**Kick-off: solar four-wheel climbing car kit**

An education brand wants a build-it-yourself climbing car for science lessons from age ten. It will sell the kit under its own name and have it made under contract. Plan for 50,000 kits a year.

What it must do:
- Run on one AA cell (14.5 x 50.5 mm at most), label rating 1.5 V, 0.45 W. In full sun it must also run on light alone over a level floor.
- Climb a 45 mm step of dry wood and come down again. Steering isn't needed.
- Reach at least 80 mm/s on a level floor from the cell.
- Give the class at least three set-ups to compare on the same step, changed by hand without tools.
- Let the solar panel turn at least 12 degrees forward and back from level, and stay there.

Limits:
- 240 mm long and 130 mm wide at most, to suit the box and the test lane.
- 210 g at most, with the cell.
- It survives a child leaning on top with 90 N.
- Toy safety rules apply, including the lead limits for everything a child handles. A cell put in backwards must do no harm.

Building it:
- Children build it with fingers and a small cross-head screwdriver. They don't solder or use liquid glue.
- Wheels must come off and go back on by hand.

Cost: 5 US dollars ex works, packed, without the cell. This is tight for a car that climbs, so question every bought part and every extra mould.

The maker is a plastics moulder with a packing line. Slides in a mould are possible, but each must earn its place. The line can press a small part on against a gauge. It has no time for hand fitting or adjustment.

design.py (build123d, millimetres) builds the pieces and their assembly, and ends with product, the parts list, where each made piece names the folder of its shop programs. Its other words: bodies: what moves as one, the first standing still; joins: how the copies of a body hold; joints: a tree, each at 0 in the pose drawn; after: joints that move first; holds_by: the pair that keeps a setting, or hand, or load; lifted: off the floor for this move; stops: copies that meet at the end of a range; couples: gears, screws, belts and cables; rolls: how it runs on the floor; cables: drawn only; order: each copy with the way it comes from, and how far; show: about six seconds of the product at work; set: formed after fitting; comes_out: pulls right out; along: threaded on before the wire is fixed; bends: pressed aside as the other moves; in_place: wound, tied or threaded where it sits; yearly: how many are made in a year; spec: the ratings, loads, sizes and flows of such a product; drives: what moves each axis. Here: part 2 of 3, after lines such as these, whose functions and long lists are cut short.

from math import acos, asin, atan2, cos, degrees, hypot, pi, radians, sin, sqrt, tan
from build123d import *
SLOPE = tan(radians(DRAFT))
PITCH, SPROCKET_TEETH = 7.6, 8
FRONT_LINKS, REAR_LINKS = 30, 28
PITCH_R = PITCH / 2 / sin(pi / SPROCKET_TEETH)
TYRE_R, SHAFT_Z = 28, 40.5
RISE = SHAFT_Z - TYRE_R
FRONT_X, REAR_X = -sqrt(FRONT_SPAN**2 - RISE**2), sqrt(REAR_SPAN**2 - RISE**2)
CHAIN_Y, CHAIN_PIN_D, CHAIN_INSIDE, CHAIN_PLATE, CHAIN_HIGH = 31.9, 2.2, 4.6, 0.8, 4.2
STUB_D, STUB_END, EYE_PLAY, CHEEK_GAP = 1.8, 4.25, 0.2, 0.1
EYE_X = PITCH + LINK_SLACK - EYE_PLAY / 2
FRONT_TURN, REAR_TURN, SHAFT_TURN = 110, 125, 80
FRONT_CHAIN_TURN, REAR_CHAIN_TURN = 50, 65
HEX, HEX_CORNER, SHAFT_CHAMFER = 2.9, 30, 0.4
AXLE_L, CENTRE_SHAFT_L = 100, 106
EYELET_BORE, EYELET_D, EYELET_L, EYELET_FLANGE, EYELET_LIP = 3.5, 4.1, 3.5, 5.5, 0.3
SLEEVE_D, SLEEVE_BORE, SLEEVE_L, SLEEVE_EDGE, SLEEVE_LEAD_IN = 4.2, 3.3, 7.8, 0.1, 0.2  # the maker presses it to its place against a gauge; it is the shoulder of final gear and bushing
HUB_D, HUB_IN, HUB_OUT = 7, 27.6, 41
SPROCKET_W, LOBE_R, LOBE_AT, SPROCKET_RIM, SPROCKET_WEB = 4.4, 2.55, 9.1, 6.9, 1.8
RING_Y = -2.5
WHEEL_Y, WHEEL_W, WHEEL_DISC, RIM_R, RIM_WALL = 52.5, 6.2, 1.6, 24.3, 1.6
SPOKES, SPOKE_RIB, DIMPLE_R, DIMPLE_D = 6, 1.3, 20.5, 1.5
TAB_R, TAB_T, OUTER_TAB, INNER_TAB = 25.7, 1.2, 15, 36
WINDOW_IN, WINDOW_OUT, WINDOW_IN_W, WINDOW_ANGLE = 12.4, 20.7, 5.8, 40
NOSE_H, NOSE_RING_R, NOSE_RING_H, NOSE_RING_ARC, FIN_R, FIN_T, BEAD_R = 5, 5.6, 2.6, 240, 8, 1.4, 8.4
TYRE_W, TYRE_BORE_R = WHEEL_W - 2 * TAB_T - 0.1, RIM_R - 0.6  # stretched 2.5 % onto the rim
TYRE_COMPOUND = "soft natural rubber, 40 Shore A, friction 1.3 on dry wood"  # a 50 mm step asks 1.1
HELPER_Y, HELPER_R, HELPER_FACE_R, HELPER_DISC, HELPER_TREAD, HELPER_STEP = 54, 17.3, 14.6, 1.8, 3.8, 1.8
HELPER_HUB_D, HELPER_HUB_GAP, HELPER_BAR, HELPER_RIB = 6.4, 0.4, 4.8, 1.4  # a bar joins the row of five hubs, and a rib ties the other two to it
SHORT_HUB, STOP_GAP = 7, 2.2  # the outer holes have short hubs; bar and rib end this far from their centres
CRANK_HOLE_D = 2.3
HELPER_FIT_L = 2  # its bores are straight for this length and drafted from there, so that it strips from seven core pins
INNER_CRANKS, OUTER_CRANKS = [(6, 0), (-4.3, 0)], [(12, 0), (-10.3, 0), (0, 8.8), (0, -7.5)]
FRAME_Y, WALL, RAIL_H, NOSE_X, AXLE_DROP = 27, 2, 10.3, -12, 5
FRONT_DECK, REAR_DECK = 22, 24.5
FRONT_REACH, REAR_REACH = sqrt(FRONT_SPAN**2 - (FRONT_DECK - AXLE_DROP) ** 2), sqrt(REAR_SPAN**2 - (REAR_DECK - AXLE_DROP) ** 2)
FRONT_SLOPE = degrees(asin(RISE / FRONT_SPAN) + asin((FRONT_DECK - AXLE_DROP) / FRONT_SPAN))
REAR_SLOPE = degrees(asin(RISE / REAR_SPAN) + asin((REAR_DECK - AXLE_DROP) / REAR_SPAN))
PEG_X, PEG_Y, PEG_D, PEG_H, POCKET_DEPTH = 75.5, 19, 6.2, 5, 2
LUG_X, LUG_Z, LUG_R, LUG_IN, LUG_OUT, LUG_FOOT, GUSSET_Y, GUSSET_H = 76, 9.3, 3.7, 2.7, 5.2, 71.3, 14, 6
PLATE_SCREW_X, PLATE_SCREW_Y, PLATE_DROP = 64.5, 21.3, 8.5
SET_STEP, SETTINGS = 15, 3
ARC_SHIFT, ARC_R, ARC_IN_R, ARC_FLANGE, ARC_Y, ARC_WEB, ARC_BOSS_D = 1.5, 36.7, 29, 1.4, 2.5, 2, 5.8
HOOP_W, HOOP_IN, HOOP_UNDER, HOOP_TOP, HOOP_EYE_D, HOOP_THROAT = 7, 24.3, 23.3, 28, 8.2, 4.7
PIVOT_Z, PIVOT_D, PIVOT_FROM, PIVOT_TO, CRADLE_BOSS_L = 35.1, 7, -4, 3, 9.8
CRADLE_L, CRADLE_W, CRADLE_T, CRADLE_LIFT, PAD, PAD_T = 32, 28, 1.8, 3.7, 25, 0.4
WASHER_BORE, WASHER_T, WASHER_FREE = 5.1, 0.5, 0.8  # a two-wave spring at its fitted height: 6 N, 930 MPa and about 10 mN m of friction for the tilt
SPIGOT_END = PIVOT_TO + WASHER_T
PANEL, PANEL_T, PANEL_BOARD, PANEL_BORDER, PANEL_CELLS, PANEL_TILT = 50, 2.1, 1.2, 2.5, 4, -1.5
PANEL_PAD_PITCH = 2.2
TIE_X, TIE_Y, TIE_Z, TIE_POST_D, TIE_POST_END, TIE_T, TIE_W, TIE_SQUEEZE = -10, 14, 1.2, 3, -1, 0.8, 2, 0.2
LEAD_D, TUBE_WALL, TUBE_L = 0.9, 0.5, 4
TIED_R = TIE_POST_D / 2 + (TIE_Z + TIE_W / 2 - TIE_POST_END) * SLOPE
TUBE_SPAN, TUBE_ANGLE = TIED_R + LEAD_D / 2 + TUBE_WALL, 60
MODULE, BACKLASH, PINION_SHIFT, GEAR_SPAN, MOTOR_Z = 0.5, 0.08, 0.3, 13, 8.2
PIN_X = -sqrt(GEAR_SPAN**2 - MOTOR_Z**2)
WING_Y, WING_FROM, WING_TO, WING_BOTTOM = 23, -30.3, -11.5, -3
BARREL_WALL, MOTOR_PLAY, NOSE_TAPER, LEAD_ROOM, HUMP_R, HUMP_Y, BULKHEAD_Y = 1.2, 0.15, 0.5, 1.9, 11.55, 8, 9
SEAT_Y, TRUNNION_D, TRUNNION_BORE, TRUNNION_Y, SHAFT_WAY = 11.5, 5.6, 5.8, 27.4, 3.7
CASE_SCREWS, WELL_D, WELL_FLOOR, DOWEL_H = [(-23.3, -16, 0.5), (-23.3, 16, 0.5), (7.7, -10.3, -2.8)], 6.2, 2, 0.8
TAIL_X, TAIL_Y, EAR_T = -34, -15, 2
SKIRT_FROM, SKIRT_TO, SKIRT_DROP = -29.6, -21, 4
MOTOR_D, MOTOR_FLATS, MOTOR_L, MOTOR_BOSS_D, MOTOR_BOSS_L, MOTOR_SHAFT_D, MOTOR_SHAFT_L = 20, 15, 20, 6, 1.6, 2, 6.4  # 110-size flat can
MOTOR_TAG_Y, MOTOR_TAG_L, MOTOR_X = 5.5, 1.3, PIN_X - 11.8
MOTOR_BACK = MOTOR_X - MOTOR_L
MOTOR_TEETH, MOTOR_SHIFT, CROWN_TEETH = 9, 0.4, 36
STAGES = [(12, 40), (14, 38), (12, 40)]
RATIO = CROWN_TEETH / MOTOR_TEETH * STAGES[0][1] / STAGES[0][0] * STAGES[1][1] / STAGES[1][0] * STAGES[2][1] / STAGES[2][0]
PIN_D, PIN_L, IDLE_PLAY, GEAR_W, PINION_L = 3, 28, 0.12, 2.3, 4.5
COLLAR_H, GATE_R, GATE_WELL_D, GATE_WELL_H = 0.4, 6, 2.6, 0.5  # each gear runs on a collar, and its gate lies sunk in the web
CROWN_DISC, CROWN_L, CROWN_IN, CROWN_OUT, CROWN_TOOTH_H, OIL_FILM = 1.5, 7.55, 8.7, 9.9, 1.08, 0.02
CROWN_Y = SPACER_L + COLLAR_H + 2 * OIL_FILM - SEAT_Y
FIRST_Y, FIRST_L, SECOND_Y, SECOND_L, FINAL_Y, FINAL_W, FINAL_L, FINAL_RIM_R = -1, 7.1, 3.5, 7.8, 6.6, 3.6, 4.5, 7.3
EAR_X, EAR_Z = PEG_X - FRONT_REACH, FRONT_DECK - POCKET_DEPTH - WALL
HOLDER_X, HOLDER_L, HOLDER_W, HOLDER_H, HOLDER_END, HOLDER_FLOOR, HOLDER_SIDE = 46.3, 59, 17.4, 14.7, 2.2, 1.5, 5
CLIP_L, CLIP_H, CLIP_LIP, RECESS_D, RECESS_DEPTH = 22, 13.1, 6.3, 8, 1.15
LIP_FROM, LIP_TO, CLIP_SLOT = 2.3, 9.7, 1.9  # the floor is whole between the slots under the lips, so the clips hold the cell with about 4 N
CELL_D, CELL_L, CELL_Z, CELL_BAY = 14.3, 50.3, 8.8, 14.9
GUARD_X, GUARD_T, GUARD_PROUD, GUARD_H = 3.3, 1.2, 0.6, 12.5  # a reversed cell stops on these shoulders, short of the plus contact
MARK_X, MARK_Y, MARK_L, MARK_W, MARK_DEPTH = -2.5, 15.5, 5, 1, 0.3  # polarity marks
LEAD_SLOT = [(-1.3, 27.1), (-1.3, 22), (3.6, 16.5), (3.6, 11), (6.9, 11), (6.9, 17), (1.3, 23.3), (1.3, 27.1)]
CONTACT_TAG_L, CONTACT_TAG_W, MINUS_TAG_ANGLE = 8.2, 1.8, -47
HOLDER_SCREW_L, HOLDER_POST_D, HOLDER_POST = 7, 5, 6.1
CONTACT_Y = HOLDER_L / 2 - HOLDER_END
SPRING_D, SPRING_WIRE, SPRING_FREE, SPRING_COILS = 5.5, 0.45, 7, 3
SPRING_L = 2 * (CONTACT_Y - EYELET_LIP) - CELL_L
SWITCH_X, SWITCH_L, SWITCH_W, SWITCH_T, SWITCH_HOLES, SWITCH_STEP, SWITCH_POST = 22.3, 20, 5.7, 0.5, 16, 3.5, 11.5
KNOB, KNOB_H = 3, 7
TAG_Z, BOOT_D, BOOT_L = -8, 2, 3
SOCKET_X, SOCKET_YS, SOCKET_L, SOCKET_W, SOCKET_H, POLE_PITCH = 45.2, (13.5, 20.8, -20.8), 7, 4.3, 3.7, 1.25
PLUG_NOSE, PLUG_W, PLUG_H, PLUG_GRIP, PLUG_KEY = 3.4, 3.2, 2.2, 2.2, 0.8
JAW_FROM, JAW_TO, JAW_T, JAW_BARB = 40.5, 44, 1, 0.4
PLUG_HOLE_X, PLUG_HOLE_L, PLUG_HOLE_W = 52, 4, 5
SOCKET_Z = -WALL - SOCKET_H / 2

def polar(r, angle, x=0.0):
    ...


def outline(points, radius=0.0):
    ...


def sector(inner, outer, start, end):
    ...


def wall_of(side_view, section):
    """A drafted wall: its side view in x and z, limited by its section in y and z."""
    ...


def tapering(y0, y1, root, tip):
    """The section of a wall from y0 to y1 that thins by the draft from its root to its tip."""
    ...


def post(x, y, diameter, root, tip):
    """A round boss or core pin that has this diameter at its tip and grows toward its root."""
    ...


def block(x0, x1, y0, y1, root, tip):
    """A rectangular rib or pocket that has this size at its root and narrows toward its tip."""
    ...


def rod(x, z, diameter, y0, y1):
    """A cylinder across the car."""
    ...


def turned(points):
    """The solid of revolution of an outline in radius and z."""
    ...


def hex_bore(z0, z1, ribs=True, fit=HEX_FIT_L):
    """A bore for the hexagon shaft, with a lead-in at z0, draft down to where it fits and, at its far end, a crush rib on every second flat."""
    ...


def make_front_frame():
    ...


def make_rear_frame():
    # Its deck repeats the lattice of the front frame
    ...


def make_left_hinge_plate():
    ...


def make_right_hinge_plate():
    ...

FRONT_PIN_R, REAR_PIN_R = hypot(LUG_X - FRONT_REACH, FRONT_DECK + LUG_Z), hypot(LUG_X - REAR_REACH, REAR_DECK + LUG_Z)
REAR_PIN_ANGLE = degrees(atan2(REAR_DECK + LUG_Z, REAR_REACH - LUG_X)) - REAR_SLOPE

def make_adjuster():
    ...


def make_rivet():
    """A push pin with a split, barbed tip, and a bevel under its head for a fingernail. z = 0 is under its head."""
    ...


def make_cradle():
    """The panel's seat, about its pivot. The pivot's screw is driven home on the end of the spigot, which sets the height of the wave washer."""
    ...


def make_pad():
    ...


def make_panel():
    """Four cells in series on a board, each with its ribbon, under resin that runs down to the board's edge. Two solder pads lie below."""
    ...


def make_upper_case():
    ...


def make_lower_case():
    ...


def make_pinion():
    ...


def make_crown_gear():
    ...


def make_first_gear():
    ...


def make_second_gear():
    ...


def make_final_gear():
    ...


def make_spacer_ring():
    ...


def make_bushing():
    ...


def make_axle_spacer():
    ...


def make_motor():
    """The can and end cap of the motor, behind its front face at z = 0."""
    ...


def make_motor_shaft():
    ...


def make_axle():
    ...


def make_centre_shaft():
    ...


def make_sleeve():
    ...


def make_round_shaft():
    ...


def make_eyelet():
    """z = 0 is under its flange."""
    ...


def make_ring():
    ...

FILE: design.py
def make_sprocket():
    """z = 0 is the end of its hub toward the frame. It slides on the hexagon, captive between the frame and the hub of a wheel."""
    middle, length = CHAIN_Y - HUB_IN, HUB_OUT - HUB_IN
    with BuildPart() as sprocket:
        with BuildSketch(Plane.XY.offset(middle)):
            Circle(PITCH_R - CHAIN_PIN_D / 2 - 0.03)
            with PolarLocations(LOBE_AT, SPROCKET_TEETH):
                Circle(LOBE_R)
        extrude(amount=SPROCKET_W / 2, both=True)
        for way in (-1, 1):
            add(post(0, 0, 2 * SPROCKET_RIM, middle + way * SPROCKET_W / 2, middle + way * SPROCKET_WEB / 2), mode=Mode.SUBTRACT)
        for k in range(SPROCKET_TEETH):
            add(post(*polar(LOBE_AT, 360 * k / SPROCKET_TEETH), LOBE_R - 0.3, middle - SPROCKET_W / 2, middle + 0.7), mode=Mode.SUBTRACT)
        for end in (0, length):
            add(post(0, 0, HUB_D - 2 * SLOPE * abs(end - middle), middle, end))
        add(hex_bore(0, 2 * middle, ribs=False), mode=Mode.SUBTRACT)
        add(post(0, 0, EYELET_BORE + 0.1, length, 2 * middle), mode=Mode.SUBTRACT)
    return sprocket.part


def make_chain_link():
    """A cross bar between two narrow arms, with a stub at each end, and two wide cheeks whose eyes spring over the stubs of the next link."""
    r, inner = CHAIN_HIGH / 2, CHAIN_INSIDE / 2
    outer = inner + CHAIN_PLATE + CHEEK_GAP
    arm = [(-r, inner), (0.55 * PITCH, inner), (0.68 * PITCH, outer), (EYE_X + r, outer), (EYE_X + r, outer + CHAIN_PLATE),
           (0.45 * PITCH, outer + CHAIN_PLATE), (0.32 * PITCH, inner + CHAIN_PLATE), (-r, inner + CHAIN_PLATE)]
    with BuildPart() as link:
        with BuildSketch():
            with Locations((EYE_X / 2, 0)):
                SlotCenterToCenter(EYE_X, CHAIN_HIGH)
            with Locations((EYE_X, 0)):
                Circle((STUB_D + EYE_PLAY) / 2, mode=Mode.SUBTRACT)
        extrude(amount=STUB_END)
        extrude(Plane.XZ * outline([(x + (0.5 if x > EYE_X else -0.5 if x < 0 else 0), z) for x, z in arm]), amount=CHAIN_HIGH, both=True, mode=Mode.INTERSECT)
        add(turned([(0, 0), (CHAIN_PIN_D / 2, 0), (CHAIN_PIN_D / 2, inner + 0.1), (STUB_D / 2, inner + 0.1), (STUB_D / 2, STUB_END - 0.25), (STUB_D / 2 - 0.25, STUB_END), (0, STUB_END)]))
        mirror(about=Plane.XY)
    return link.part


def link_places(links, tooth, closing):
    """A loop round sprockets at the origin and on the x axis, which have a tooth at that angle. The closing link comes first."""
    run, wrap, step = (links - SPROCKET_TEETH) / 2, SPROCKET_TEETH / 2, 360 / SPROCKET_TEETH
    pins = []
    for k in range(links):
        turns, s = divmod((k + closing) % links + (tooth + step / 2 - 90) % step / step, links / 2)
        x, y = polar(PITCH_R, 90 + s * step) if s <= wrap else ((s - wrap) * PITCH, -PITCH_R)
        pins.append(Vector(run * PITCH - x, -y) if turns else Vector(x, y))
    return [Location(Plane(a, x_dir=b - a, z_dir=(0, 0, 1))) for a, b in zip(pins, pins[1:] + pins[:1])]


def strand(places):
    """Links clipped together, each free in the eyes of the one before."""
    link = make_chain_link()
    with BuildPart() as links:
        with Locations(*places):
            add(link)
    return links.part


FRONT_RUN, REAR_RUN = degrees(atan2(-RISE, FRONT_X)), degrees(atan2(-RISE, REAR_X))
FRONT_LOOP = link_places(FRONT_LINKS, FRONT_CHAIN_TURN - FRONT_RUN, FRONT_LINKS // 4 + 2)
REAR_LOOP = link_places(REAR_LINKS, REAR_CHAIN_TURN - REAR_RUN, 3 * REAR_LINKS // 4 + 1)


def make_front_chain():
    return strand(FRONT_LOOP[1:])


def make_rear_chain():
    return strand(REAR_LOOP[1:])


def make_wheel():
    """z = 0 is its outer face. The tyre lies between outer and inner tabs, staggered so that the mould needs no side core.
    The floor of its bore stops on the axle's end, which leaves the axle its end play."""
    step, lean, hub = 360 / SPOKES, WHEEL_W * SLOPE, HUB_OUT - WHEEL_Y
    with BuildSketch() as window:
        with BuildLine():
            CenterArc((0, 0), WINDOW_OUT, -WINDOW_ANGLE / 2, WINDOW_ANGLE)
            Polyline(polar(WINDOW_OUT, WINDOW_ANGLE / 2), (WINDOW_IN, WINDOW_IN_W / 2), (WINDOW_IN, -WINDOW_IN_W / 2), polar(WINDOW_OUT, -WINDOW_ANGLE / 2))
        make_face()
        fillet(window.vertices(), 0.7)
    with BuildPart() as outer_tab:
        revolve(Plane.XZ.rotated((0, 0, -OUTER_TAB / 2)) * outline([(RIM_R - 0.5, 0), (TAB_R, 0), (TAB_R, -TAB_T), (RIM_R + lean + 0.03, -TAB_T), (RIM_R + 0.03, -WHEEL_W), (RIM_R - 0.5, -WHEEL_W)]), Axis.Z, OUTER_TAB)
    rib = wall_of(outline([(2, -1), (RIM_R - 1, -1), (RIM_R - 1, 0.6 - WHEEL_W), (2, 0.6 - WHEEL_W)]), tapering(-SPOKE_RIB / 2, SPOKE_RIB / 2, -1, 0.6 - WHEEL_W))
    fin = wall_of(outline([(0, 0), (FIN_R, 0), (FIN_R - 0.1, 0.8), (1.5, NOSE_H), (0, NOSE_H)]), tapering(-FIN_T / 2, FIN_T / 2, 0, NOSE_H))
    with BuildPart() as wheel:
        add(turned([(0, 0), (RIM_R - lean, 0), (RIM_R, -WHEEL_W), (RIM_R - RIM_WALL + lean, -WHEEL_W), (RIM_R - RIM_WALL, -WHEEL_DISC), (0, -WHEEL_DISC)]))
        add(post(0, 0, HUB_D - 0.4, -1, hub))
        with PolarLocations(0, SPOKES):
            add(outer_tab.part)
            add(rib)
        with BuildSketch(Plane.XY.offset(-WHEEL_W)):
            with PolarLocations(0, SPOKES, step / 2):
                add(sector(RIM_R - 0.5, TAB_R, -INNER_TAB / 2, INNER_TAB / 2))
        extrude(amount=TAB_T)
        with BuildSketch():
            with PolarLocations(0, SPOKES, step / 2):
                add(window.sketch)
        extrude(amount=-WHEEL_DISC, mode=Mode.SUBTRACT)
        with PolarLocations(DIMPLE_R, SPOKES):
            Cylinder(DIMPLE_D / 2, 1.2, mode=Mode.SUBTRACT)
        revolve(Plane.XZ.rotated((0, 0, -NOSE_RING_ARC / 2)) * outline(tapering(NOSE_RING_R - 1.3, NOSE_RING_R, 0, NOSE_RING_H)), Axis.Z, NOSE_RING_ARC)
        with BuildSketch():
            for start in (-88, 28):
                add(sector(BEAD_R - 1.2, BEAD_R, start, start + 60))
        extrude(amount=0.8)
        with PolarLocations(0, 3):
            add(fin)
        add(hex_bore(hub, AXLE_L / 2 - WHEEL_Y), mode=Mode.SUBTRACT)
    return wheel.part


def make_tyre():
    with BuildPart() as tyre:
        with BuildSketch(Plane.XZ) as section:
            with Locations(((TYRE_BORE_R + TYRE_R) / 2, 0)):
                Rectangle(TYRE_R - TYRE_BORE_R, TYRE_W)
            fillet(section.vertices().group_by(Axis.X)[-1], 1.7)
            fillet(section.vertices().group_by(Axis.X)[0], 0.8)
        revolve(axis=Axis.Z)
    return tyre.part


def make_helper_wheel():
    """z = 0 is its outer face. On one of the six off-centre holes it runs as a crank. Each of the seven bores has its own hub and a step that stops on the shaft's end,
    so in every setting a long hub, the bar or the rib keeps the centre sprocket in line without clamping it."""
    under, inside = -HELPER_STEP - HELPER_TREAD, HELPER_FACE_R - 1.5
    hub, floor = HUB_OUT + HELPER_HUB_GAP - HELPER_Y, CENTRE_SHAFT_L / 2 - HELPER_Y
    hubs = [([(0, 0), *INNER_CRANKS], hub), (OUTER_CRANKS, -SHORT_HUB)]
    xs, ys = zip(*OUTER_CRANKS)
    with BuildPart() as helper:
        with BuildSketch(Plane.XZ) as section:
            add(outline([(0, 0), (HELPER_FACE_R - 0.8, 0), (HELPER_FACE_R, -0.6), (HELPER_FACE_R + 0.1, -HELPER_STEP), (HELPER_R, -HELPER_STEP), (HELPER_R, under), (inside + 1.2, under), (inside, -HELPER_DISC), (0, -HELPER_DISC)]))
            fillet(section.vertices().group_by(Axis.X)[-1], 1.7)
        revolve(axis=Axis.Z)
        add(block(-HELPER_FACE_R, min(xs), -HELPER_BAR / 2, HELPER_BAR / 2, -HELPER_DISC, -SHORT_HUB))
        add(block(min(xs) + STOP_GAP, max(xs) - STOP_GAP, -HELPER_BAR / 2, HELPER_BAR / 2, -HELPER_DISC, hub))
        add(block(-HELPER_RIB / 2, HELPER_RIB / 2, min(ys) + STOP_GAP, max(ys) - STOP_GAP, -HELPER_DISC, hub))
        for places, end in hubs:
            with Locations(*places):
                add(post(0, 0, HELPER_HUB_D, -HELPER_DISC, end))
        for places, end in hubs:
            with Locations(*places):
                add(hex_bore(end, floor, fit=HELPER_FIT_L), mode=Mode.SUBTRACT)
                Cylinder(CRANK_HOLE_D / 2, -2 * floor, mode=Mode.SUBTRACT)
        with BuildSketch():
            Rectangle(2 * inside + 1, 0.6)
            Rectangle(0.6, 2 * inside + 1)
        extrude(amount=-0.3, mode=Mode.SUBTRACT)
    return helper.part


# Battery holder, switch and screws


def make_holder():
    w, inside = HOLDER_W / 2, CELL_BAY / 2
    with BuildSketch() as end:
        add(outline([(-w, 0), (w, 0), (w - 0.3, HOLDER_H), (0.3 - w, HOLDER_H)]))
        fillet(end.vertices().group_by(Axis.Y)[-1], 5.5)
    side = [(inside, 0), (w, 0), (w - 0.1, HOLDER_SIDE), (inside + 0.08, HOLDER_SIDE)]
    clip = [(inside, 0), (w, 0), (w - 0.24, CLIP_H), (inside + 0.18, CLIP_H)]
    lip = [(inside, 0), (w - 0.5, 0), (w - 0.5, CLIP_H), (CLIP_LIP + 0.6, CLIP_H), (CLIP_LIP, CLIP_H - 0.55), (CLIP_LIP, CLIP_H - 0.85), (inside - 0.1, CELL_Z + 1.2)]
    guard = CONTACT_Y - EYELET_LIP - GUARD_PROUD
    with BuildPart() as end_wall:
        add(wall_of(end.sketch, tapering(CONTACT_Y - CELL_Z * SLOPE, HOLDER_L / 2, 0, HOLDER_H)))
        fillet(end_wall.faces().sort_by(Axis.Y)[-1].edges().sort_by(Axis.Z)[1:], 0.6)
    with BuildPart() as holder:
        extrude(Plane.XZ * outline([(-inside - 0.3, 0), (inside + 0.3, 0), (inside + 0.3, HOLDER_FLOOR), (-inside - 0.3, HOLDER_FLOOR)]), amount=CONTACT_Y + 1, dir=(0, 1, 0))
        with Locations(*((way * (inside + 0.2 - CLIP_SLOT / 2), (LIP_FROM + LIP_TO) / 2) for way in (-1, 1))):
            Box(CLIP_SLOT, LIP_TO - LIP_FROM, 3 * HOLDER_FLOOR, mode=Mode.SUBTRACT)
        for way in (-1, 1):
            add(wall_of(outline([(way * x, z) for x, z in side]), [(CLIP_L / 2, 0), (CONTACT_Y + 1, 0), (CONTACT_Y + 1, HOLDER_SIDE), (CLIP_L / 2 - 0.1, HOLDER_SIDE)]))
            add(wall_of(outline([(way * x, z) for x, z in clip]), [(0, 0), (CLIP_L / 2 + 0.1, 0), (CLIP_L / 2 - 0.2, CLIP_H), (0, CLIP_H)]))
            add(wall_of(outline([(way * x, z) for x, z in lip]), tapering(LIP_FROM, LIP_TO, 0, CLIP_H)))
        add(end_wall.part)
        add(rod(0, CELL_Z, RECESS_D, HOLDER_L / 2 - RECESS_DEPTH, HOLDER_L / 2), mode=Mode.SUBTRACT)
        add(rod(0, CELL_Z, EYELET_D + 0.05, CONTACT_Y - 1, HOLDER_L / 2), mode=Mode.SUBTRACT)
        add(rod(2.9 - w, 3, 2.4, CONTACT_Y - 0.2, HOLDER_L / 2), mode=Mode.SUBTRACT)
        mirror(about=Plane.XZ)
        for way in (-1, 1):
            add(block(way * (GUARD_X - 0.2), way * (GUARD_X + GUARD_T - 0.1), guard - (CELL_Z - 1) * SLOPE, CONTACT_Y + 0.6, 1, GUARD_H))
        extrude(outline(LEAD_SLOT), amount=HOLDER_FLOOR, dir=(0, 0, 1), mode=Mode.SUBTRACT)
        with BuildSketch(Plane.XY.offset(HOLDER_FLOOR)):
            with Locations((MARK_X, -MARK_Y), (MARK_X, MARK_Y)):
                Rectangle(MARK_L, MARK_W)
            with Locations((MARK_X, MARK_Y)):
                Rectangle(MARK_W, MARK_L)
        extrude(amount=-MARK_DEPTH, mode=Mode.SUBTRACT)
        add(turned([(0, 0), (1.35, 0), (1.35, HOLDER_FLOOR - 1.25), (2.6, HOLDER_FLOOR), (0, HOLDER_FLOOR)]), mode=Mode.SUBTRACT)
    return holder.part


def make_contact():
    """An eyelet rolled over on the holder's end wall, with a tag that takes the lead clear of the cell. z = 0 is under its inner flange."""
    grip, r, flange = HOLDER_END - RECESS_DEPTH, EYELET_D / 2, EYELET_FLANGE / 2
    with BuildPart() as contact:
        add(turned([(EYELET_BORE / 2, EYELET_LIP), (flange, EYELET_LIP), (flange, 0), (r, 0), (r, -grip), (flange, -grip), (flange, -grip - EYELET_LIP), (EYELET_BORE / 2, -grip - EYELET_LIP)]))
        with Locations((r, 0, EYELET_LIP)):
            Box(CONTACT_TAG_L - r, CONTACT_TAG_W, EYELET_LIP - CELL_Z * SLOPE, align=(Align.MIN, Align.CENTER, Align.MAX))
    return contact.part


def make_spring():
    with BuildPart() as spring:
        Cylinder(SPRING_D / 2, SPRING_L, align=(Align.CENTER, Align.CENTER, Align.MIN))
        Hole(SPRING_D / 2 - SPRING_WIRE)
    return spring.part


def make_cell():
    r = CELL_D / 2
    with BuildPart() as cell:
        add(turned([(0, 0), (r - 0.4, 0), (r, 0.5), (r, CELL_L - 1.7), (r - 0.4, CELL_L - 1.2), (2.55, CELL_L - 1.2), (2.55, CELL_L), (0, CELL_L)]))
    return cell.part


def make_switch():
    """z = 0 is the top of its flange. Each tag and the end of its lead lie in a shrunk sleeve."""
    with BuildPart() as switch:
        with BuildSketch():
            Rectangle(SWITCH_W, SWITCH_L)
            with GridLocations(0, SWITCH_HOLES, 1, 2):
                Circle(1.25, mode=Mode.SUBTRACT)
        extrude(amount=-SWITCH_T)
        Box(SWITCH_W, 2 * SWITCH_STEP + KNOB + 0.9, 5.5, align=(Align.CENTER, Align.CENTER, Align.MAX))
        Box(KNOB + 0.1, 2 * SWITCH_STEP + KNOB, 3, align=(Align.CENTER, Align.CENTER, Align.MAX), mode=Mode.SUBTRACT)
        with GridLocations(0, SWITCH_STEP, 1, 3):
            with Locations((0, 0, TAG_Z - BOOT_D / 2 - 0.2)):
                Box(BOOT_D, BOOT_D + 0.2, 4, align=(Align.CENTER, Align.CENTER, Align.MIN))
            with Locations((BOOT_L / 2, 0, TAG_Z)):
                Cylinder(BOOT_D / 2, BOOT_L, rotation=(0, 90, 0))
    return switch.part


def make_knob():
    with BuildPart() as knob:
        with Locations((0, 0, -2.95)):
            Box(KNOB, KNOB, KNOB_H + 2.95, align=(Align.CENTER, Align.CENTER, Align.MIN))
        chamfer(knob.faces().sort_by(Axis.Z)[-1].edges(), 0.3)
    return knob.part


def plug_section(less=0.0):
    """The plug's nose, with the key that lets it in one way up only."""
    with BuildSketch() as section:
        Rectangle(PLUG_W - less, PLUG_H - less)
        with Locations((0, -PLUG_H / 2)):
            Rectangle(PLUG_KEY - less, PLUG_KEY - less)
    return section.sketch


def make_socket():
    """x = 0 is its mouth. The lug on top sits in the deck's window between the jaws, and takes the push and pull of the plug."""
    with BuildPart() as socket:
        Box(SOCKET_L, SOCKET_W, SOCKET_H, align=(Align.MAX, Align.CENTER, Align.CENTER))
        with Locations(((JAW_FROM + JAW_TO) / 2 - SOCKET_X, 0, SOCKET_H / 2)):
            Box(JAW_TO - JAW_FROM, PLUG_W, 1.6)
        extrude(Plane.YZ * plug_section(0.03), amount=-PLUG_NOSE - 0.1, mode=Mode.SUBTRACT)
    return socket.part


def make_plug():
    """x = 0 is the shoulder that stops on the socket's mouth."""
    with BuildPart() as plug:
        extrude(Plane.YZ * plug_section(), amount=-PLUG_NOSE)
        chamfer(plug.faces().sort_by(Axis.X)[0].edges().sort_by(SortBy.LENGTH)[-3:], 0.3)
        Box(PLUG_GRIP, SOCKET_W, PLUG_H + 1, align=(Align.MIN, Align.CENTER, Align.CENTER))
    return plug.part


def make_lead_tube():
    """As it lies, stretched tight over the panel's two leads."""
    with BuildPart() as tube:
        with BuildSketch():
            SlotCenterToCenter(LEAD_D, LEAD_D + 2 * TUBE_WALL, rotation=90)
            SlotCenterToCenter(LEAD_D, LEAD_D, rotation=90, mode=Mode.SUBTRACT)
        extrude(amount=TUBE_L / 2, both=True)
    return tube.part


def make_cable_tie():
    """Drawn tight round the cradle's post, at the origin, and into the tube beside it, and clipped off."""
    with BuildSketch() as inside:
        Circle(TIED_R)
        with Locations((TUBE_SPAN, 0)):
            SlotCenterToCenter(LEAD_D, LEAD_D + 2 * (TUBE_WALL - TIE_SQUEEZE), rotation=90)
        make_hull()
    with BuildPart() as tie:
        with BuildSketch():
            offset(inside.sketch, TIE_T)
            with Locations((TUBE_SPAN + 2.2, 0)):
                Rectangle(2.6, 3.4)
            add(inside.sketch, mode=Mode.SUBTRACT)
        extrude(amount=TIE_W / 2, both=True)
    return tie.part


def make_wave_washer():
    with BuildPart() as washer:
        Cylinder(PIVOT_D / 2, WASHER_T, align=(Align.CENTER, Align.CENTER, Align.MIN))
        Hole(WASHER_BORE / 2)
    return washer.part


def with_cross(points, top, d):
    with BuildPart() as screw:
        add(turned(points))
        with BuildSketch(Plane.XY.offset(top)):
            Rectangle(d, 0.2 * d)
            Rectangle(0.2 * d, d)
        extrude(amount=-0.35 * d, mode=Mode.SUBTRACT)
    return screw.part


def tapping_screw(d, length):
    return with_cross([(0, -length), (0.1 * d, -length), (d / 2, 0.8 * d - length), (d / 2, 0), (0.95 * d, 0), (0.95 * d, 0.48 * d), (0.63 * d, 0.83 * d), (0, 0.83 * d)], 0.83 * d, d)


def make_frame_screw():
    return tapping_screw(3, 8)


def make_case_screw():
    return tapping_screw(3, 12)


def make_long_screw():
    return tapping_screw(3, 15)


def make_pivot_screw():
    with BuildPart() as screw:
        add(make_long_screw())
        Cylinder(PIVOT_D / 2, 0.6, align=(Align.CENTER, Align.CENTER, Align.MIN))
    return screw.part


def make_switch_screw():
    return tapping_screw(2.3, 5)


def make_holder_screw():
    return with_cross([(0, -HOLDER_SCREW_L), (0.9, -HOLDER_SCREW_L), (1.25, 0.8 - HOLDER_SCREW_L), (1.25, -1.25), (2.5, 0), (0, 0)], 0, 2.5)


# Places


def across(x, y, z, angle=0.0, side=1):
    """A round piece with its axis across the car, +z toward that side, and its x axis raised by the angle."""
    return Location(Plane((x, y, z), x_dir=(cos(radians(angle)), 0, sin(radians(angle))), z_dir=(0, side, 0)))


def meshing(teeth, angle, toward, mate_teeth):
    """The angle of a gear that meshes with one at this angle, when it lies in the direction toward."""
    return toward + 180 - (180 - teeth * (toward - angle)) / mate_teeth


def at(place, x=0.0, y=0.0, z=0.0):
    return [round(v, 3) for v in (place * Pos(x, y, z)).position]


def heading(place, x, y, z):
    return [round(a - b, 4) for a, b in zip((place * Pos(x, y, z)).position, place.position)]


HINGE = Pos(0, 0, SHAFT_Z)
CASE = HINGE * Rot(0, -FRONT_SLOPE, 0)
FRONT = CASE * Pos(-FRONT_REACH, 0, FRONT_DECK)
PLATES = HINGE * Rot(0, 0, 180) * Rot(0, -REAR_SLOPE, 0)
REAR = PLATES * Pos(-REAR_REACH, 0, REAR_DECK)
HOLDER = FRONT * Pos(HOLDER_X, 0, 0)
SWITCH = FRONT * Pos(SWITCH_X, 0, 0)
PIVOT = HINGE * Pos(0, 0, PIVOT_Z) * Rot(0, PANEL_TILT, 0)
PANEL_SEAT = PIVOT * Pos(0, 0, CRADLE_LIFT + CRADLE_T + PAD_T)
MOTOR = CASE * Pos(MOTOR_X, 0, MOTOR_Z) * Rot(0, 90, 0)
PIN = CASE * Pos(PIN_X, 0, MOTOR_Z)
TIE = PIVOT * Pos(TIE_X, TIE_Y, TIE_Z) * Rot(0, 0, TUBE_ANGLE)
TUBE = TIE * Pos(TUBE_SPAN, 0, 0)
UP = Rot(180, 0, 0)
FINAL_TURN = SHAFT_TURN - FRONT_SLOPE
TOWARD_PIN = degrees(atan2(MOTOR_Z, PIN_X))
SECOND_TURN = meshing(STAGES[2][1], FINAL_TURN, TOWARD_PIN, STAGES[2][0])
FIRST_TURN = meshing(STAGES[1][1], SECOND_TURN, TOWARD_PIN - 180, STAGES[1][0])
CROWN_TURN = meshing(STAGES[0][1], FIRST_TURN, TOWARD_PIN, STAGES[0][0])
MOTOR_TURN = -90 + (180 + CROWN_TEETH * (CROWN_TURN - 180)) / MOTOR_TEETH
AXLES = [(FRONT_X, FRONT_TURN, 0), (REAR_X, REAR_TURN, 60)]
WHEELS = [across(x, side * WHEEL_Y, TYRE_R, turn + more, side) for x, turn, more in AXLES for side in (-1, 1)]
SPROCKETS = [across(FRONT_X, HUB_IN, TYRE_R, FRONT_CHAIN_TURN), across(0, HUB_IN, SHAFT_Z, FRONT_CHAIN_TURN + 90), across(0, -HUB_IN, SHAFT_Z, REAR_CHAIN_TURN - 45, -1), across(REAR_X, -HUB_IN, TYRE_R, REAR_CHAIN_TURN, -1)]
EYELETS = [*(across(x, side * (FRAME_Y - 0.03), TYRE_R, 0, side) for x, _, _ in AXLES for side in (-1, 1)), *(across(0, side * SEAT_Y, SHAFT_Z, 0, -side) for side in (-1, 1))]
CHAINS = [across(0, CHAIN_Y, SHAFT_Z, FRONT_RUN, -1), across(0, -CHAIN_Y, SHAFT_Z, REAR_RUN, -1)]
CLOSING_LINKS = [CHAINS[0] * FRONT_LOOP[0], CHAINS[1] * REAR_LOOP[0]]
CONTACTS = [HOLDER * across(0, -CONTACT_Y, CELL_Z, MINUS_TAG_ANGLE), HOLDER * across(0, CONTACT_Y, CELL_Z, -90, -1)]
SOCKETS = CELL_SOCKET, PANEL_SOCKET, MOTOR_SOCKET = [FRONT * Pos(SOCKET_X, y, SOCKET_Z) for y in SOCKET_YS]
RIVETS = [FRONT * across(LUG_X, LUG_OUT, LUG_Z), REAR * across(LUG_X, -LUG_OUT, LUG_Z, 0, -1)]

if __name__ == "__main__":
    wheel, tyre, helper_wheel, sprocket, axle, axle_spacer = make_wheel(), make_tyre(), make_helper_wheel(), make_sprocket(), make_axle(), make_axle_spacer()
    eyelet, contact, rivet, chain_link, socket, plug = make_eyelet(), make_contact(), make_rivet(), make_chain_link(), make_socket(), make_plug()
    frame_screw, case_screw, switch_screw = make_frame_screw(), make_case_screw(), make_switch_screw()
    assembly = Compound(children=[
        FRONT * make_front_frame(),  # Front frame-1
        REAR * make_rear_frame(),  # Rear frame-1
        PLATES * make_left_hinge_plate(),  # Left hinge plate-1
        PLATES * make_right_hinge_plate(),  # Right hinge plate-1
        HINGE * make_adjuster(),  # Adjuster-1
        *[place * rivet for place in RIVETS],  # Rivet
        PIVOT * make_cradle(),  # Cradle-1
        PANEL_SEAT * Pos(0, 0, -PAD_T) * make_pad(),  # Adhesive pad-1
        PANEL_SEAT * make_panel(),  # Solar panel-1
        CASE * make_upper_case(),  # Upper case-1
        CASE * make_lower_case(),  # Lower case-1
        MOTOR * make_motor(),  # Motor-1
        MOTOR * make_motor_shaft(),  # Motor shaft-1
        MOTOR * Pos(0, 0, MOTOR_SHAFT_L - PINION_L) * Rot(0, 0, MOTOR_TURN) * make_pinion(),  # Pinion-1
        PIN * across(0, -PIN_L / 2, 0) * make_round_shaft(),  # Round shaft-1
        PIN * across(0, CROWN_Y - COLLAR_H - OIL_FILM, 0, 0, -1) * make_spacer_ring(),  # Spacer ring-1
        PIN * across(0, CROWN_Y, 0, CROWN_TURN) * make_crown_gear(),  # Crown gear-1
        CASE * across(0, FIRST_Y, 0, FIRST_TURN) * make_first_gear(),  # First compound gear-1
        PIN * across(0, SECOND_Y, 0, SECOND_TURN) * make_second_gear(),  # Second compound gear-1
        CASE * across(0, FINAL_Y, 0, FINAL_TURN) * make_final_gear(),  # Final gear-1
        CASE * across(0, FINAL_Y - COLLAR_H, 0, 0, -1) * make_sleeve(),  # Sleeve-1
        CASE * across(0, FINAL_Y - COLLAR_H - SLEEVE_L - 0.1, 0, 0, -1) * make_bushing(),  # Bushing-1
        across(0, 0, SHAFT_Z, SHAFT_TURN + HEX_CORNER) * make_centre_shaft(),  # Centre shaft-1
        *[across(x, 0, TYRE_R, turn + HEX_CORNER) * axle for x, turn, _ in AXLES],  # Axle
        *[place * eyelet for place in EYELETS],  # Eyelet
        across(FRONT_X, RING_Y, TYRE_R) * make_ring(),  # Axle ring-1
        *[place * sprocket for place in SPROCKETS],  # Sprocket
        *[across(x, side * HUB_IN, TYRE_R, 0, side) * axle_spacer for x, side in ((FRONT_X, -1), (REAR_X, 1))],  # Axle spacer
        CHAINS[0] * make_front_chain(),  # Front chain-1
        CHAINS[1] * make_rear_chain(),  # Rear chain-1
        *[place * chain_link for place in CLOSING_LINKS],  # Chain link
        *[place * wheel for place in WHEELS],  # Wheel
        *[place * Pos(0, 0, -WHEEL_W / 2) * tyre for place in WHEELS],  # Tyre
        *[across(0, side * HELPER_Y, SHAFT_Z, SHAFT_TURN, side) * helper_wheel for side in (-1, 1)],  # Helper wheel
        HOLDER * make_holder(),  # Battery holder-1
        *[place * contact for place in CONTACTS],  # Contact
        HOLDER * across(0, EYELET_LIP - CONTACT_Y, CELL_Z) * make_spring(),  # Contact spring-1
        HOLDER * across(0, CONTACT_Y - EYELET_LIP - CELL_L, CELL_Z) * make_cell(),  # Cell-1
        HOLDER * Pos(0, 0, HOLDER_FLOOR - 0.1) * make_holder_screw(),  # Holder screw-1
        SWITCH * make_switch(),  # Switch-1
        SWITCH * Pos(0, -SWITCH_STEP, 0) * make_knob(),  # Switch knob-1
        *[SWITCH * Pos(0, side * SWITCH_HOLES / 2, 0) * switch_screw for side in (-1, 1)],  # Switch screw
        *[CASE * Pos(*head) * UP * case_screw for head in CASE_SCREWS],  # Case screw
        *[CASE * Pos(EAR_X, side * PEG_Y, EAR_Z - EAR_T) * UP * frame_screw for side in (-1, 1)],  # Frame screw
        *[REAR * Pos(PLATE_SCREW_X, side * PLATE_SCREW_Y, -PLATE_DROP - WALL) * UP * frame_screw for side in (1, -1)],  # Frame screw
        CASE * Pos(TAIL_X, TAIL_Y, MOTOR_Z - EAR_T) * UP * make_long_screw(),  # Long screw-1
        PIVOT * across(0, PIVOT_TO, 0) * make_wave_washer(),  # Wave washer-1
        PIVOT * across(0, SPIGOT_END, 0) * make_pivot_screw(),  # Pivot screw-1
        TUBE * make_lead_tube(),  # Lead tube-1
        TIE * make_cable_tie(),  # Cable tie-1
        *[place * socket for place in SOCKETS],  # Socket
        *[place * plug for place in SOCKETS],  # Plug
    ])

WHITE, DARK, BLACK, PALE = "#e4e5e8 plastic", "#45464b plastic", "#17171a plastic", "#d3d7db plastic"

MOTOR_NAME = "DC motor 110 size, flat can 20 x 15 x 20, precious-metal brushes, knurled 2 mm shaft, with leads, 1.5 V 0.45 W, 6000 rpm idle, 0.6 mN m rated, 1.8 mN m at stall"
SWITCH_NAME = "slide switch, on-off-on with detents, 6 V 1 A, with sleeved leads"
SHAFT_STEEL = "steel C45"  # drawn bar that is free of lead, as a toy needs; it yields above 500 MPa
GEAR_EFFICIENCY = 0.6
MOTOR_RPM, MOTOR_RATED, MOTOR_STALL = 6000, 0.0006, 0.0018
ACROSS, NEAR, FAR = [0, 1, 0], [0, -1, 0], [0, 1, 0]
DECK_UP, DECK_DOWN, REAR_UP, REAR_DOWN = heading(FRONT, 0, 0, 1), heading(FRONT, 0, 0, -1), heading(REAR, 0, 0, 1), heading(REAR, 0, 0, -1)
PANEL_UP = heading(PIVOT, 0, 0, 1)
FRONT_RANGE, REAR_RANGE, RIVET_PULL = (SETTINGS - 1) * SET_STEP, SETTINGS * SET_STEP, 24


def tilt_until(x, z, r):
    """How far the cradle turns back (or forward, negative) until its underside meets the circle about x, z."""
    toward = degrees(atan2(x, z - PIVOT_Z))
    return round(toward - (1 if toward < 170 else -1) * degrees(acos((CRADLE_LIFT - r) / hypot(x, z - PIVOT_Z))) - PANEL_TILT, 1)


TILT_BACK = tilt_until(*polar(REAR_PIN_R, REAR_PIN_ANGLE), LUG_R)
TILT_FORWARD = round(tilt_until(ARC_SHIFT, 0, ARC_R) - 360, 1)


def made(folder, material, finish, **more):
    return {"folder": folder, "material": material, "finish": finish, **more}


def put(names, way, travel):
    return {"put": names.split(", "), "from": way, "travel": travel}


def plug_in(name):
    """Up from below, and forward into its socket."""
    return {"put": [name], "path": [heading(FRONT, PLUG_NOSE + 0.1, 0, 0), heading(FRONT, 0, 0, -25)]}


def lead(finish, *points):
    """An insulated lead through (body, place, point, direction)."""
    return {"d": LEAD_D, "finish": finish, "through": [[body, at(place, *point), heading(place, *way)] for body, place, point, way in points]}


def under_deck(*points):
    return [("frame", FRONT, point, way) for point, way in points]


def pole(socket, sign, plugged):
    """The plus (1) or minus (-1) pole, where a lead ends on the back of a plug or starts from the back of a socket."""
    return ("frame", socket, (PLUG_GRIP if plugged else -SOCKET_L, sign * POLE_PITCH / 2, 0), (-1, 0, 0))


def switch_tag(y):
    return ("frame", SWITCH, (BOOT_L, y, TAG_Z), (-1, 0, 0))


def from_cell(sign):
    """From a contact's tag, through the slot in the holder's floor and the hole in the deck. The minus lead lies in the corner beside the cell."""
    tag = ("frame", CONTACTS[sign > 0], (CONTACT_TAG_L - 0.1, 0, EYELET_LIP), (0, 0, 1))
    way = [((0.2, 22.7, 0.7), (0.5, -0.85, 0)), ((5, 16.8, 0.7), (0.6, -0.75, -0.1))] if sign > 0 else [((6.2, -22, 2.2), (0, 1, 0)), ((6.2, 11, 2.2), (0, 1, 0))]
    hole = (PLUG_HOLE_X - HOLDER_X + 0.2, SOCKET_YS[0] + sign * POLE_PITCH / 2, -1.1)
    return [tag, *(("frame", HOLDER, *point) for point in (*way, (hole, (-0.2, 0, -1)))), pole(CELL_SOCKET, sign, True)]


def from_panel(sign):
    """From a pad through the tube, which is tied to the cradle and so takes pull and bending off the solder. A bow under the hoop gives 11 mm of slack,
    of which arch and tilt take 8. Then inside the far rail, on the ledge of the case's skirt, which keeps it from the chain."""
    s, pad = sign * (LEAD_D + 0.1) / 2, CRADLE_LIFT + CRADLE_T + PAD_T - 0.5 - TIE_Z
    return [("panel", TUBE, (0, sign * PANEL_PAD_PITCH / 2, pad), (0, 0, -1)), *(("panel", TUBE, (0, sign * LEAD_D / 2, z), (0, 0, -1)) for z in (TUBE_L / 2, -TUBE_L / 2)),
            ("adjuster", HINGE, (-HOOP_W / 2 - 2 + s, 12, HOOP_TOP), (0.3, -0.6, -0.75)),
            *(("frame", CASE, point, way) for point, way in (
                ((3 + s, 6, 19.5), (0, 0, -1)), ((2 + s, 11, 16.6), (-0.1, 1, 0)), ((0.8 + s, 18.5, 14), (-0.4, 0.4, -0.8)), ((-5, 22.5, 10.5 + s), (-1, 0.35, 0.1)),
                ((WING_TO, WING_Y + 1, 12.5 + s), (-1, 0, 0)), ((SKIRT_TO, WING_Y + 1, 12.5 + s), (-1, 0, 0)), ((-28, WING_Y - 0.2 + s, 17.3 + s), (-0.7, -0.6, 0.4)))),
            pole(PANEL_SOCKET, sign, True)]


def from_motor(sign):
    """From a tag inside the case's nose, out through the notch, and back inside the near rail."""
    x, y = MOTOR_BACK - LEAD_ROOM / 2 - sign * LEAD_D / 2, SOCKET_YS[2] + sign * POLE_PITCH / 2
    round_boss = [((x, MOTOR_TAG_Y, MOTOR_Z + 0.2), (0, -0.3, 1)), ((x, 0, MOTOR_Z + 4.2), (0, -1, 0)), ((x, -MOTOR_TAG_Y, MOTOR_Z + 1.8), (0, -0.8, -0.6))] if sign > 0 else [((x, -MOTOR_TAG_Y, MOTOR_Z), (0, -1, 0))]
    return [*(("frame", CASE, *point) for point in (*round_boss, *(((x, at_y, MOTOR_Z), (0, -1, 0)) for at_y in (-8.3, -11.5)))),
            *under_deck(((42.5, y, -10.2), (1, -0.1, 0.2)), ((SOCKET_X + 2, y, -9.3), (1, 0, 0)), ((SOCKET_X + 4.9, y, -6.6), (0, 0, 1))), pole(MOTOR_SOCKET, sign, True)]


RED, BLACK_LEAD = "red plastic", "black plastic"

product = {
    "name": "DIY solar climbing vehicle",
    "yearly": 50000,
    "pieces": {
        "Front frame": made("front_frame", "ABS", WHITE),
        "Rear frame": made("rear_frame", "ABS", WHITE),
        "Left hinge plate": made("left_hinge_plate", "PA6-GF30", DARK),
        "Right hinge plate": made("right_hinge_plate", "PA6-GF30", DARK),
        "Adjuster": made("adjuster", "ABS", WHITE),
        "Rivet": made("rivet", "acetal (POM)", BLACK, flexible=True),
        "Cradle": made("cradle", "ABS", WHITE),
        "Upper case": made("upper_case", "ABS", DARK),
        "Lower case": made("lower_case", "ABS", DARK),
        "Pinion": made("pinion", "acetal (POM)", WHITE),
        "Crown gear": made("crown_gear", "PA6", WHITE),
        "First compound gear": made("first_gear", "acetal (POM)", WHITE),
        "Second compound gear": made("second_gear", "PA6", WHITE),
        "Final gear": made("final_gear", "acetal (POM)", WHITE),
        "Spacer ring": made("spacer_ring", "acetal (POM)", WHITE),
        "Bushing": made("bushing", "PA6", WHITE),
        "Sleeve": made("sleeve", "stainless steel 304", "stainless steel"),
        "Centre shaft": made("centre_shaft", SHAFT_STEEL, "nickel"),
        "Axle": made("axle", SHAFT_STEEL, "nickel"),
        "Axle spacer": made("axle_spacer", "ABS", PALE),
        "Sprocket": made("sprocket", "ABS", PALE),
        "Wheel": made("wheel", "ABS", WHITE),
        "Tyre": made("tyre", "rubber NR", "black rubber", compound=TYRE_COMPOUND),
        "Helper wheel": made("helper_wheel", "ABS", DARK),
        "Battery holder": made("holder", "PP", "#333438 plastic"),
        "Contact spring": made("spring", "spring steel", "nickel"),
        "Chain link": made("chain_link", "acetal (POM)", BLACK, flexible=True),
        "Front chain": {"bought": f"ladder chain, strand of {FRONT_LINKS - 1} clip links, pitch {PITCH}", "material": "acetal (POM)", "finish": BLACK, "grams": 4.5},
        "Rear chain": {"bought": f"ladder chain, strand of {REAR_LINKS - 1} clip links, pitch {PITCH}", "material": "acetal (POM)", "finish": BLACK, "grams": 4.2},
        "Solar panel": {"bought": "epoxy solar panel 50 x 50, 2 V 0.3 W, with leads", "material": "silicon and epoxy resin", "finish": "#33364a plastic", "grams": 8},
        "Adhesive pad": {"bought": "double-sided adhesive pad 25 x 25", "material": "foam", "finish": "white foam", "grams": 0.1},
        "Motor": {"bought": MOTOR_NAME, "material": "steel", "finish": "zinc steel", "grams": 14},
        "Motor shaft": {"bought": MOTOR_NAME, "material": "steel", "finish": "steel", "grams": 0.6},
        "Switch": {"bought": SWITCH_NAME, "material": "steel", "finish": "#77787c paint", "grams": 0.9},
        "Switch knob": {"bought": SWITCH_NAME, "material": "acetal (POM)", "finish": BLACK, "grams": 0.1},
        "Cell": {"bought": "CELL AA", "finish": "#1e9be0 plastic", "grams": 23},
        "Round shaft": {"bought": "ISO2338 3x28"},
        "Eyelet": {"bought": "brass eyelet 3.5 x 3.5 x 5.5, at most 100 ppm lead", "material": "brass C260", "finish": "nickel", "grams": 0.13},
        "Contact": {"bought": "hollow brass rivet 3.5 with solder tag, at most 100 ppm lead, as set", "material": "brass C260", "finish": "nickel", "grams": 0.1, "set": True},
        "Axle ring": {"bought": "ORING 3x1"},
        "Lead tube": {"bought": "silicone tube 1.2 x 2.2, 4 long", "material": "silicone", "finish": "clear", "grams": 0.02},
        "Socket": {"bought": "wire-to-wire socket, 2 poles at 1.25 mm, keyed, 1 A", "material": "PA6", "finish": BLACK, "grams": 0.12},
        "Plug": {"bought": "wire-to-wire plug, 2 poles at 1.25 mm, keyed, 1 A", "material": "PA6", "finish": BLACK, "grams": 0.06},
        "Cable tie": {"bought": "nylon cable tie 2 x 60", "material": "PA6", "finish": WHITE, "grams": 0.04},
        "Wave washer": {"bought": f"light wave spring washer {WASHER_BORE} x {PIVOT_D}, strip 0.15, free height {WASHER_FREE}, 20 N/mm", "material": "stainless spring steel 301", "finish": "stainless steel", "grams": 0.02},
        "Frame screw": {"bought": "TAPPING 3x8"},
        "Case screw": {"bought": "TAPPING 3x12"},
        "Long screw": {"bought": "TAPPING 3x15"},
        "Pivot screw": {"bought": "flange-head tapping screw 3 x 15, flange 7", "material": "steel", "finish": "zinc steel", "grams": 0.9,
                        "threads": [{"male": True, "d": 3, "pitch": -1.35, "from": [0, 0, 0], "to": [0, 0, -15]}]},
        "Switch screw": {"bought": "TAPPING 2.3x5"},
        "Holder screw": {"bought": f"countersunk screw for plastics 2.5 x {HOLDER_SCREW_L}, blunt tip", "material": "steel", "finish": "zinc steel", "grams": 0.25,
                         "threads": [{"male": True, "d": 2.5, "pitch": -1.1, "from": [0, 0, -1.25], "to": [0, 0, -HOLDER_SCREW_L]}]},
    },
    "bodies": {
        "frame": ["Front frame-1"],
        "centre shaft": ["Centre shaft-1", "Sleeve-1", "Final gear-1", "Sprocket-2", "Sprocket-3", "Helper wheel-1", "Helper wheel-2"],
        "second gear": ["Second compound gear-1"],
        "first gear": ["First compound gear-1"],
        "crown gear": ["Crown gear-1"],
        "rotor": ["Motor shaft-1", "Pinion-1"],
        "front axle": ["Axle-1", "Axle ring-1", "Sprocket-1", "Axle spacer-1", "Wheel-1", "Wheel-2", "Tyre-1", "Tyre-2"],
        "adjuster": ["Adjuster-1"],
        "rear frame": ["Rear frame-1", "Left hinge plate-1", "Right hinge plate-1", "Frame screw-3", "Frame screw-4", "Eyelet-3", "Eyelet-4", "Rear chain-1", "Chain link-2"],
        "rear axle": ["Axle-2", "Sprocket-4", "Axle spacer-2", "Wheel-3", "Wheel-4", "Tyre-3", "Tyre-4"],
        "panel": ["Cradle-1", "Adhesive pad-1", "Solar panel-1", "Wave washer-1", "Pivot screw-1", "Lead tube-1", "Cable tie-1"],
        "front rivet": ["Rivet-1"],
        "rear rivet": ["Rivet-2"],
        "knob": ["Switch knob-1"],
    },
    "joins": [
        *[[f"Eyelet-{k}", frame, "press"] for k, frame in enumerate(["Front frame-1"] * 2 + ["Rear frame-1"] * 2, 1)],
        ["Pinion-1", "Motor shaft-1", "press"],
        *[[copy, "Centre shaft-1", "press"] for copy in ("Sleeve-1", "Helper wheel-1", "Helper wheel-2")],
        *[[copy, "Axle-1", "press"] for copy in ("Wheel-1", "Wheel-2", "Axle ring-1")],
        *[[copy, "Axle-2", "press"] for copy in ("Wheel-3", "Wheel-4")],
        *[[f"Tyre-{k}", f"Wheel-{k}", "press"] for k in range(1, 5)],
        *[[f"Contact-{k}", "Battery holder-1", "stake"] for k in (1, 2)],
        ["Contact spring-1", "Contact-1", "solder"],
        ["Cell-1", "Battery holder-1", "snap"],
        # Its open eyes only keep the adjuster on while the rivets are out; the rivets carry the arch
        *[["Adjuster-1", half, "snap"] for half in ("Lower case-1", "Upper case-1")],
        *[["Cable tie-1", copy, "tie"] for copy in ("Lead tube-1", "Cradle-1")],
        *[[f"Socket-{k}", "Front frame-1", "snap"] for k in (1, 2, 3)],
        *[[f"Plug-{k}", f"Socket-{k}", "press"] for k in (1, 2, 3)],
        ["Chain link-1", "Front chain-1", "snap"],
        ["Chain link-2", "Rear chain-1", "snap"],
        ["Adhesive pad-1", "Cradle-1", "glue"],
        ["Solar panel-1", "Adhesive pad-1", "glue"],
    ],
    "joints": [
        {"name": "drive", "type": "hinge", "on": "frame", "moves": "centre shaft", "at": at(HINGE), "axis": NEAR},
        {"name": "second gear", "type": "hinge", "on": "frame", "moves": "second gear", "at": at(PIN, 0, SECOND_Y), "axis": NEAR},
        {"name": "first gear", "type": "hinge", "on": "frame", "moves": "first gear", "at": at(HINGE), "axis": NEAR},
        {"name": "crown gear", "type": "hinge", "on": "frame", "moves": "crown gear", "at": at(PIN), "axis": NEAR},
        {"name": "motor", "type": "hinge", "on": "frame", "moves": "rotor", "at": at(MOTOR), "axis": heading(MOTOR, 0, 0, 1)},
        {"name": "front axle", "type": "hinge", "on": "frame", "moves": "front axle", "at": [FRONT_X, 0, TYRE_R], "axis": NEAR},
        {"name": "front rivet", "type": "slide", "on": "frame", "moves": "front rivet", "at": at(RIVETS[0]), "axis": FAR, "range": [0, RIVET_PULL], "comes_out": True},
        # The three settings are 0, 15 and 30 deg at both rivets; the arc's last hole lets the rear frame fold a step further.
        {"name": "front arch", "type": "hinge", "on": "frame", "moves": "adjuster", "at": at(HINGE), "axis": ACROSS, "range": [0, FRONT_RANGE], "after": {"front rivet": RIVET_PULL}, "holds_by": ["Rivet-1", "Adjuster-1"], "lifted": True},
        {"name": "rear arch", "type": "hinge", "on": "adjuster", "moves": "rear frame", "at": at(HINGE), "axis": ACROSS, "range": [0, REAR_RANGE], "after": {"rear rivet": RIVET_PULL}, "holds_by": ["Rivet-2", "Adjuster-1"], "lifted": True},
        {"name": "rear rivet", "type": "slide", "on": "rear frame", "moves": "rear rivet", "at": at(RIVETS[1]), "axis": FAR, "range": [0, RIVET_PULL], "comes_out": True},
        {"name": "rear axle", "type": "hinge", "on": "rear frame", "moves": "rear axle", "at": [REAR_X, 0, TYRE_R], "axis": NEAR},
        {"name": "panel tilt", "type": "hinge", "on": "adjuster", "moves": "panel", "at": at(PIVOT), "axis": ACROSS, "range": [TILT_FORWARD, TILT_BACK], "holds_by": ["Wave washer-1", "Adjuster-1"]},
        {"name": "selector", "type": "slide", "on": "frame", "moves": "knob", "at": at(SWITCH), "axis": FAR, "range": [0, 2 * SWITCH_STEP], "holds_by": ["Switch knob-1", "Switch-1"]},
    ],
    "stops": [
        {"joint": "panel tilt", "at": TILT_FORWARD, "between": ["Cradle-1", "Adjuster-1"]},
        {"joint": "panel tilt", "at": TILT_BACK, "between": ["Cradle-1", "Rear frame-1"]},
        *[{"joint": "selector", "at": end, "between": ["Switch knob-1", "Switch-1"]} for end in (0, 2 * SWITCH_STEP)],
    ],
    "bends": [["Rivet-1", "Front frame-1"], ["Rivet-1", "Adjuster-1"], ["Rivet-2", "Rear frame-1"], ["Rivet-2", "Adjuster-1"]],
    "couples": [
        {"follows": "second gear", "drive": "drive", "ratio": -STAGES[2][1] / STAGES[2][0], "between": ["Second compound gear-1", "Final gear-1"]},
        {"follows": "first gear", "drive": "second gear", "ratio": -STAGES[1][1] / STAGES[1][0], "between": ["First compound gear-1", "Second compound gear-1"]},
        {"follows": "crown gear", "drive": "first gear", "ratio": -STAGES[0][1] / STAGES[0][0], "between": ["Crown gear-1", "First compound gear-1"]},
        {"follows": "motor", "drive": "crown gear", "ratio": CROWN_TEETH / MOTOR_TEETH, "between": ["Pinion-1", "Crown gear-1"]},
        {"follows": "front axle", "drive": "drive", "between": ["Sprocket-2", "Sprocket-1"], "belt": "Front chain-1"},
        {"follows": "rear axle", "drive": "drive", "between": ["Sprocket-3", "Sprocket-4"], "belt": "Rear chain-1"},
    ],
    "rolls": {"along": [-1, 0, 0], "wheels": [["front axle", "Tyre-1"], ["front axle", "Tyre-2"], ["rear axle", "Tyre-3"], ["rear axle", "Tyre-4"]], "driven_by": "front axle"},
    "drives": [{"joint": "drive", "by": ["Motor-1", "Motor shaft-1"], "rated": round(MOTOR_RATED * RATIO * GEAR_EFFICIENCY, 3), "peak": round(MOTOR_STALL * RATIO * GEAR_EFFICIENCY, 3), "speed": round(6 * MOTOR_RPM / RATIO), "brake": False}],
    # Supply: the AA cell, 1.5 V, or the panel, 2 V and 0.15 A in full sun. The motor takes 0.04 A idle, 0.3 A at its rated load and 0.83 A stalled.
    # A 50 mm step asks 63 mN m at the wheels. After the losses of cell and chains they get 105 from a new cell and 83 at 1.2 V; the panel gives 16, for level ground and gentle slopes.
    # Holder, panel and motor each come with a keyed plug, on leads that reach their own socket only; the switch comes wired to the three sockets.
    # The selector is the only driver and the stop: its near tag takes the panel's plus, its far tag the cell's plus, and its
    # middle tag feeds the motor's plus. The three minus poles are linked, and the panel never charges the cell.
    # Motor tags lie inside the case and switch tags in sleeves, so nothing can bridge them. No board, fuse, brake, encoder or sensor.
    "cables": [
        *[lead(colour, *route(sign)) for route in (from_cell, from_panel, from_motor) for colour, sign in ((RED, 1), (BLACK_LEAD, -1))],
        lead(RED, pole(CELL_SOCKET, 1, False), *under_deck(((33, 12.5, -3.6), (-0.75, -0.65, -0.1)), ((29, 6.8, -6.3), (-0.45, -0.8, -0.4))), switch_tag(SWITCH_STEP)),
        lead(RED, pole(PANEL_SOCKET, 1, False), *under_deck(((33.5, 17.5, -3), (-0.6, -0.8, 0)), ((28.5, 10, -3.6), (-0.2, -0.95, -0.2)), ((28.6, 0, -5.8), (0, -0.9, -0.35))), switch_tag(-SWITCH_STEP)),
        lead(RED, pole(MOTOR_SOCKET, 1, False), *under_deck(((34, -16.5, -3.4), (-0.6, 0.8, 0)), ((30, -9.5, -4.5), (-0.15, 0.95, -0.3)), ((29.3, -3.3, -7.9), (-0.3, 0.9, -0.2))), switch_tag(0)),
        lead(BLACK_LEAD, pole(PANEL_SOCKET, -1, False), *under_deck(((35.5, 16.8, -5), (0, -1, 0)), ((SOCKET_X - SOCKET_L, SOCKET_YS[0] - POLE_PITCH / 2, SOCKET_Z - 0.5), (1, 0, 0)))),
        lead(BLACK_LEAD, pole(CELL_SOCKET, -1, False), *under_deck(*(((36, y, -3.4), (0, -1, 0)) for y in (9.5, -12)), ((35.8, -18, -4.8), (0, -1, 0)), ((SOCKET_X - SOCKET_L, SOCKET_YS[2] - POLE_PITCH / 2, SOCKET_Z), (1, 0, 0)))),
    ],
    "order": [
        {"group": "motor", "steps": [{"put": ["Motor-1", "Motor shaft-1"]}, put("Pinion-1", heading(MOTOR, 0, 0, 1), 8)]},
        {"group": "centre shaft", "steps": [
            {"put": ["Centre shaft-1"]}, put("Sleeve-1", FAR, 60), put("First compound gear-1", NEAR, 65), put("Final gear-1", FAR, 55),
            put("Bushing-1", NEAR, 60), put("Eyelet-5", NEAR, 48), put("Eyelet-6", FAR, 48)]},
        {"group": "round shaft", "steps": [{"put": ["Round shaft-1"]}, put("Second compound gear-1", FAR, 14), put("Crown gear-1", NEAR, 22), put("Spacer ring-1", NEAR, 12)]},
        {"group": "gearbox", "steps": [
            {"put": ["Lower case-1"]}, put("@centre shaft", DECK_UP, 28), put("@round shaft", DECK_UP, 25), put("@motor", DECK_UP, 25), put("Upper case-1", DECK_UP, 25),
            put("Case screw-1, Case screw-2, Case screw-3", DECK_DOWN, 25)]},
        # The maker solders spring and leads to the contacts before these are set, which keeps the heat off the holder; the solder holds at most 100 ppm lead
        {"group": "minus contact", "steps": [{"put": ["Contact-1"]}, put("Contact spring-1", FAR, 5)]},
        {"group": "holder", "steps": [{"put": ["Battery holder-1"]}, put("@minus contact", FAR, 5), put("Contact-2", NEAR, 4)]},
        {"group": "rear frame", "steps": [{"put": ["Rear frame-1"]}, put("Eyelet-3", NEAR, 6), put("Eyelet-4", FAR, 6)]},
        {"group": "panel", "steps": [
            {"put": ["Cradle-1"]}, put("Adhesive pad-1", PANEL_UP, 5), put("Solar panel-1", PANEL_UP, 5),
            {"put": ["Lead tube-1"], "in_place": "threaded"}, {"put": ["Cable tie-1"], "in_place": "tied"}]},
        {"put": ["Front frame-1"]},
        put("Eyelet-1", NEAR, 6), put("Eyelet-2", FAR, 6),
        # The sockets go down through the switch's hole, and the holder's plug through the hole under the holder
        put("Switch-1, Switch knob-1", DECK_UP, 15), put("Switch screw-1, Switch screw-2", DECK_UP, 10), put("Socket-1, Socket-2, Socket-3", DECK_DOWN, 16),
        put("@holder", DECK_UP, 20), put("Holder screw-1", DECK_UP, 25), plug_in("Plug-1"),
        put("@gearbox", DECK_DOWN, 30), put("Frame screw-1, Frame screw-2", DECK_DOWN, 40), put("Long screw-1", DECK_DOWN, 30), plug_in("Plug-3"),
        put("Left hinge plate-1", NEAR, 45), put("Right hinge plate-1", FAR, 45),
        put("@rear frame", REAR_UP, 20), put("Frame screw-3, Frame screw-4", REAR_DOWN, 30),
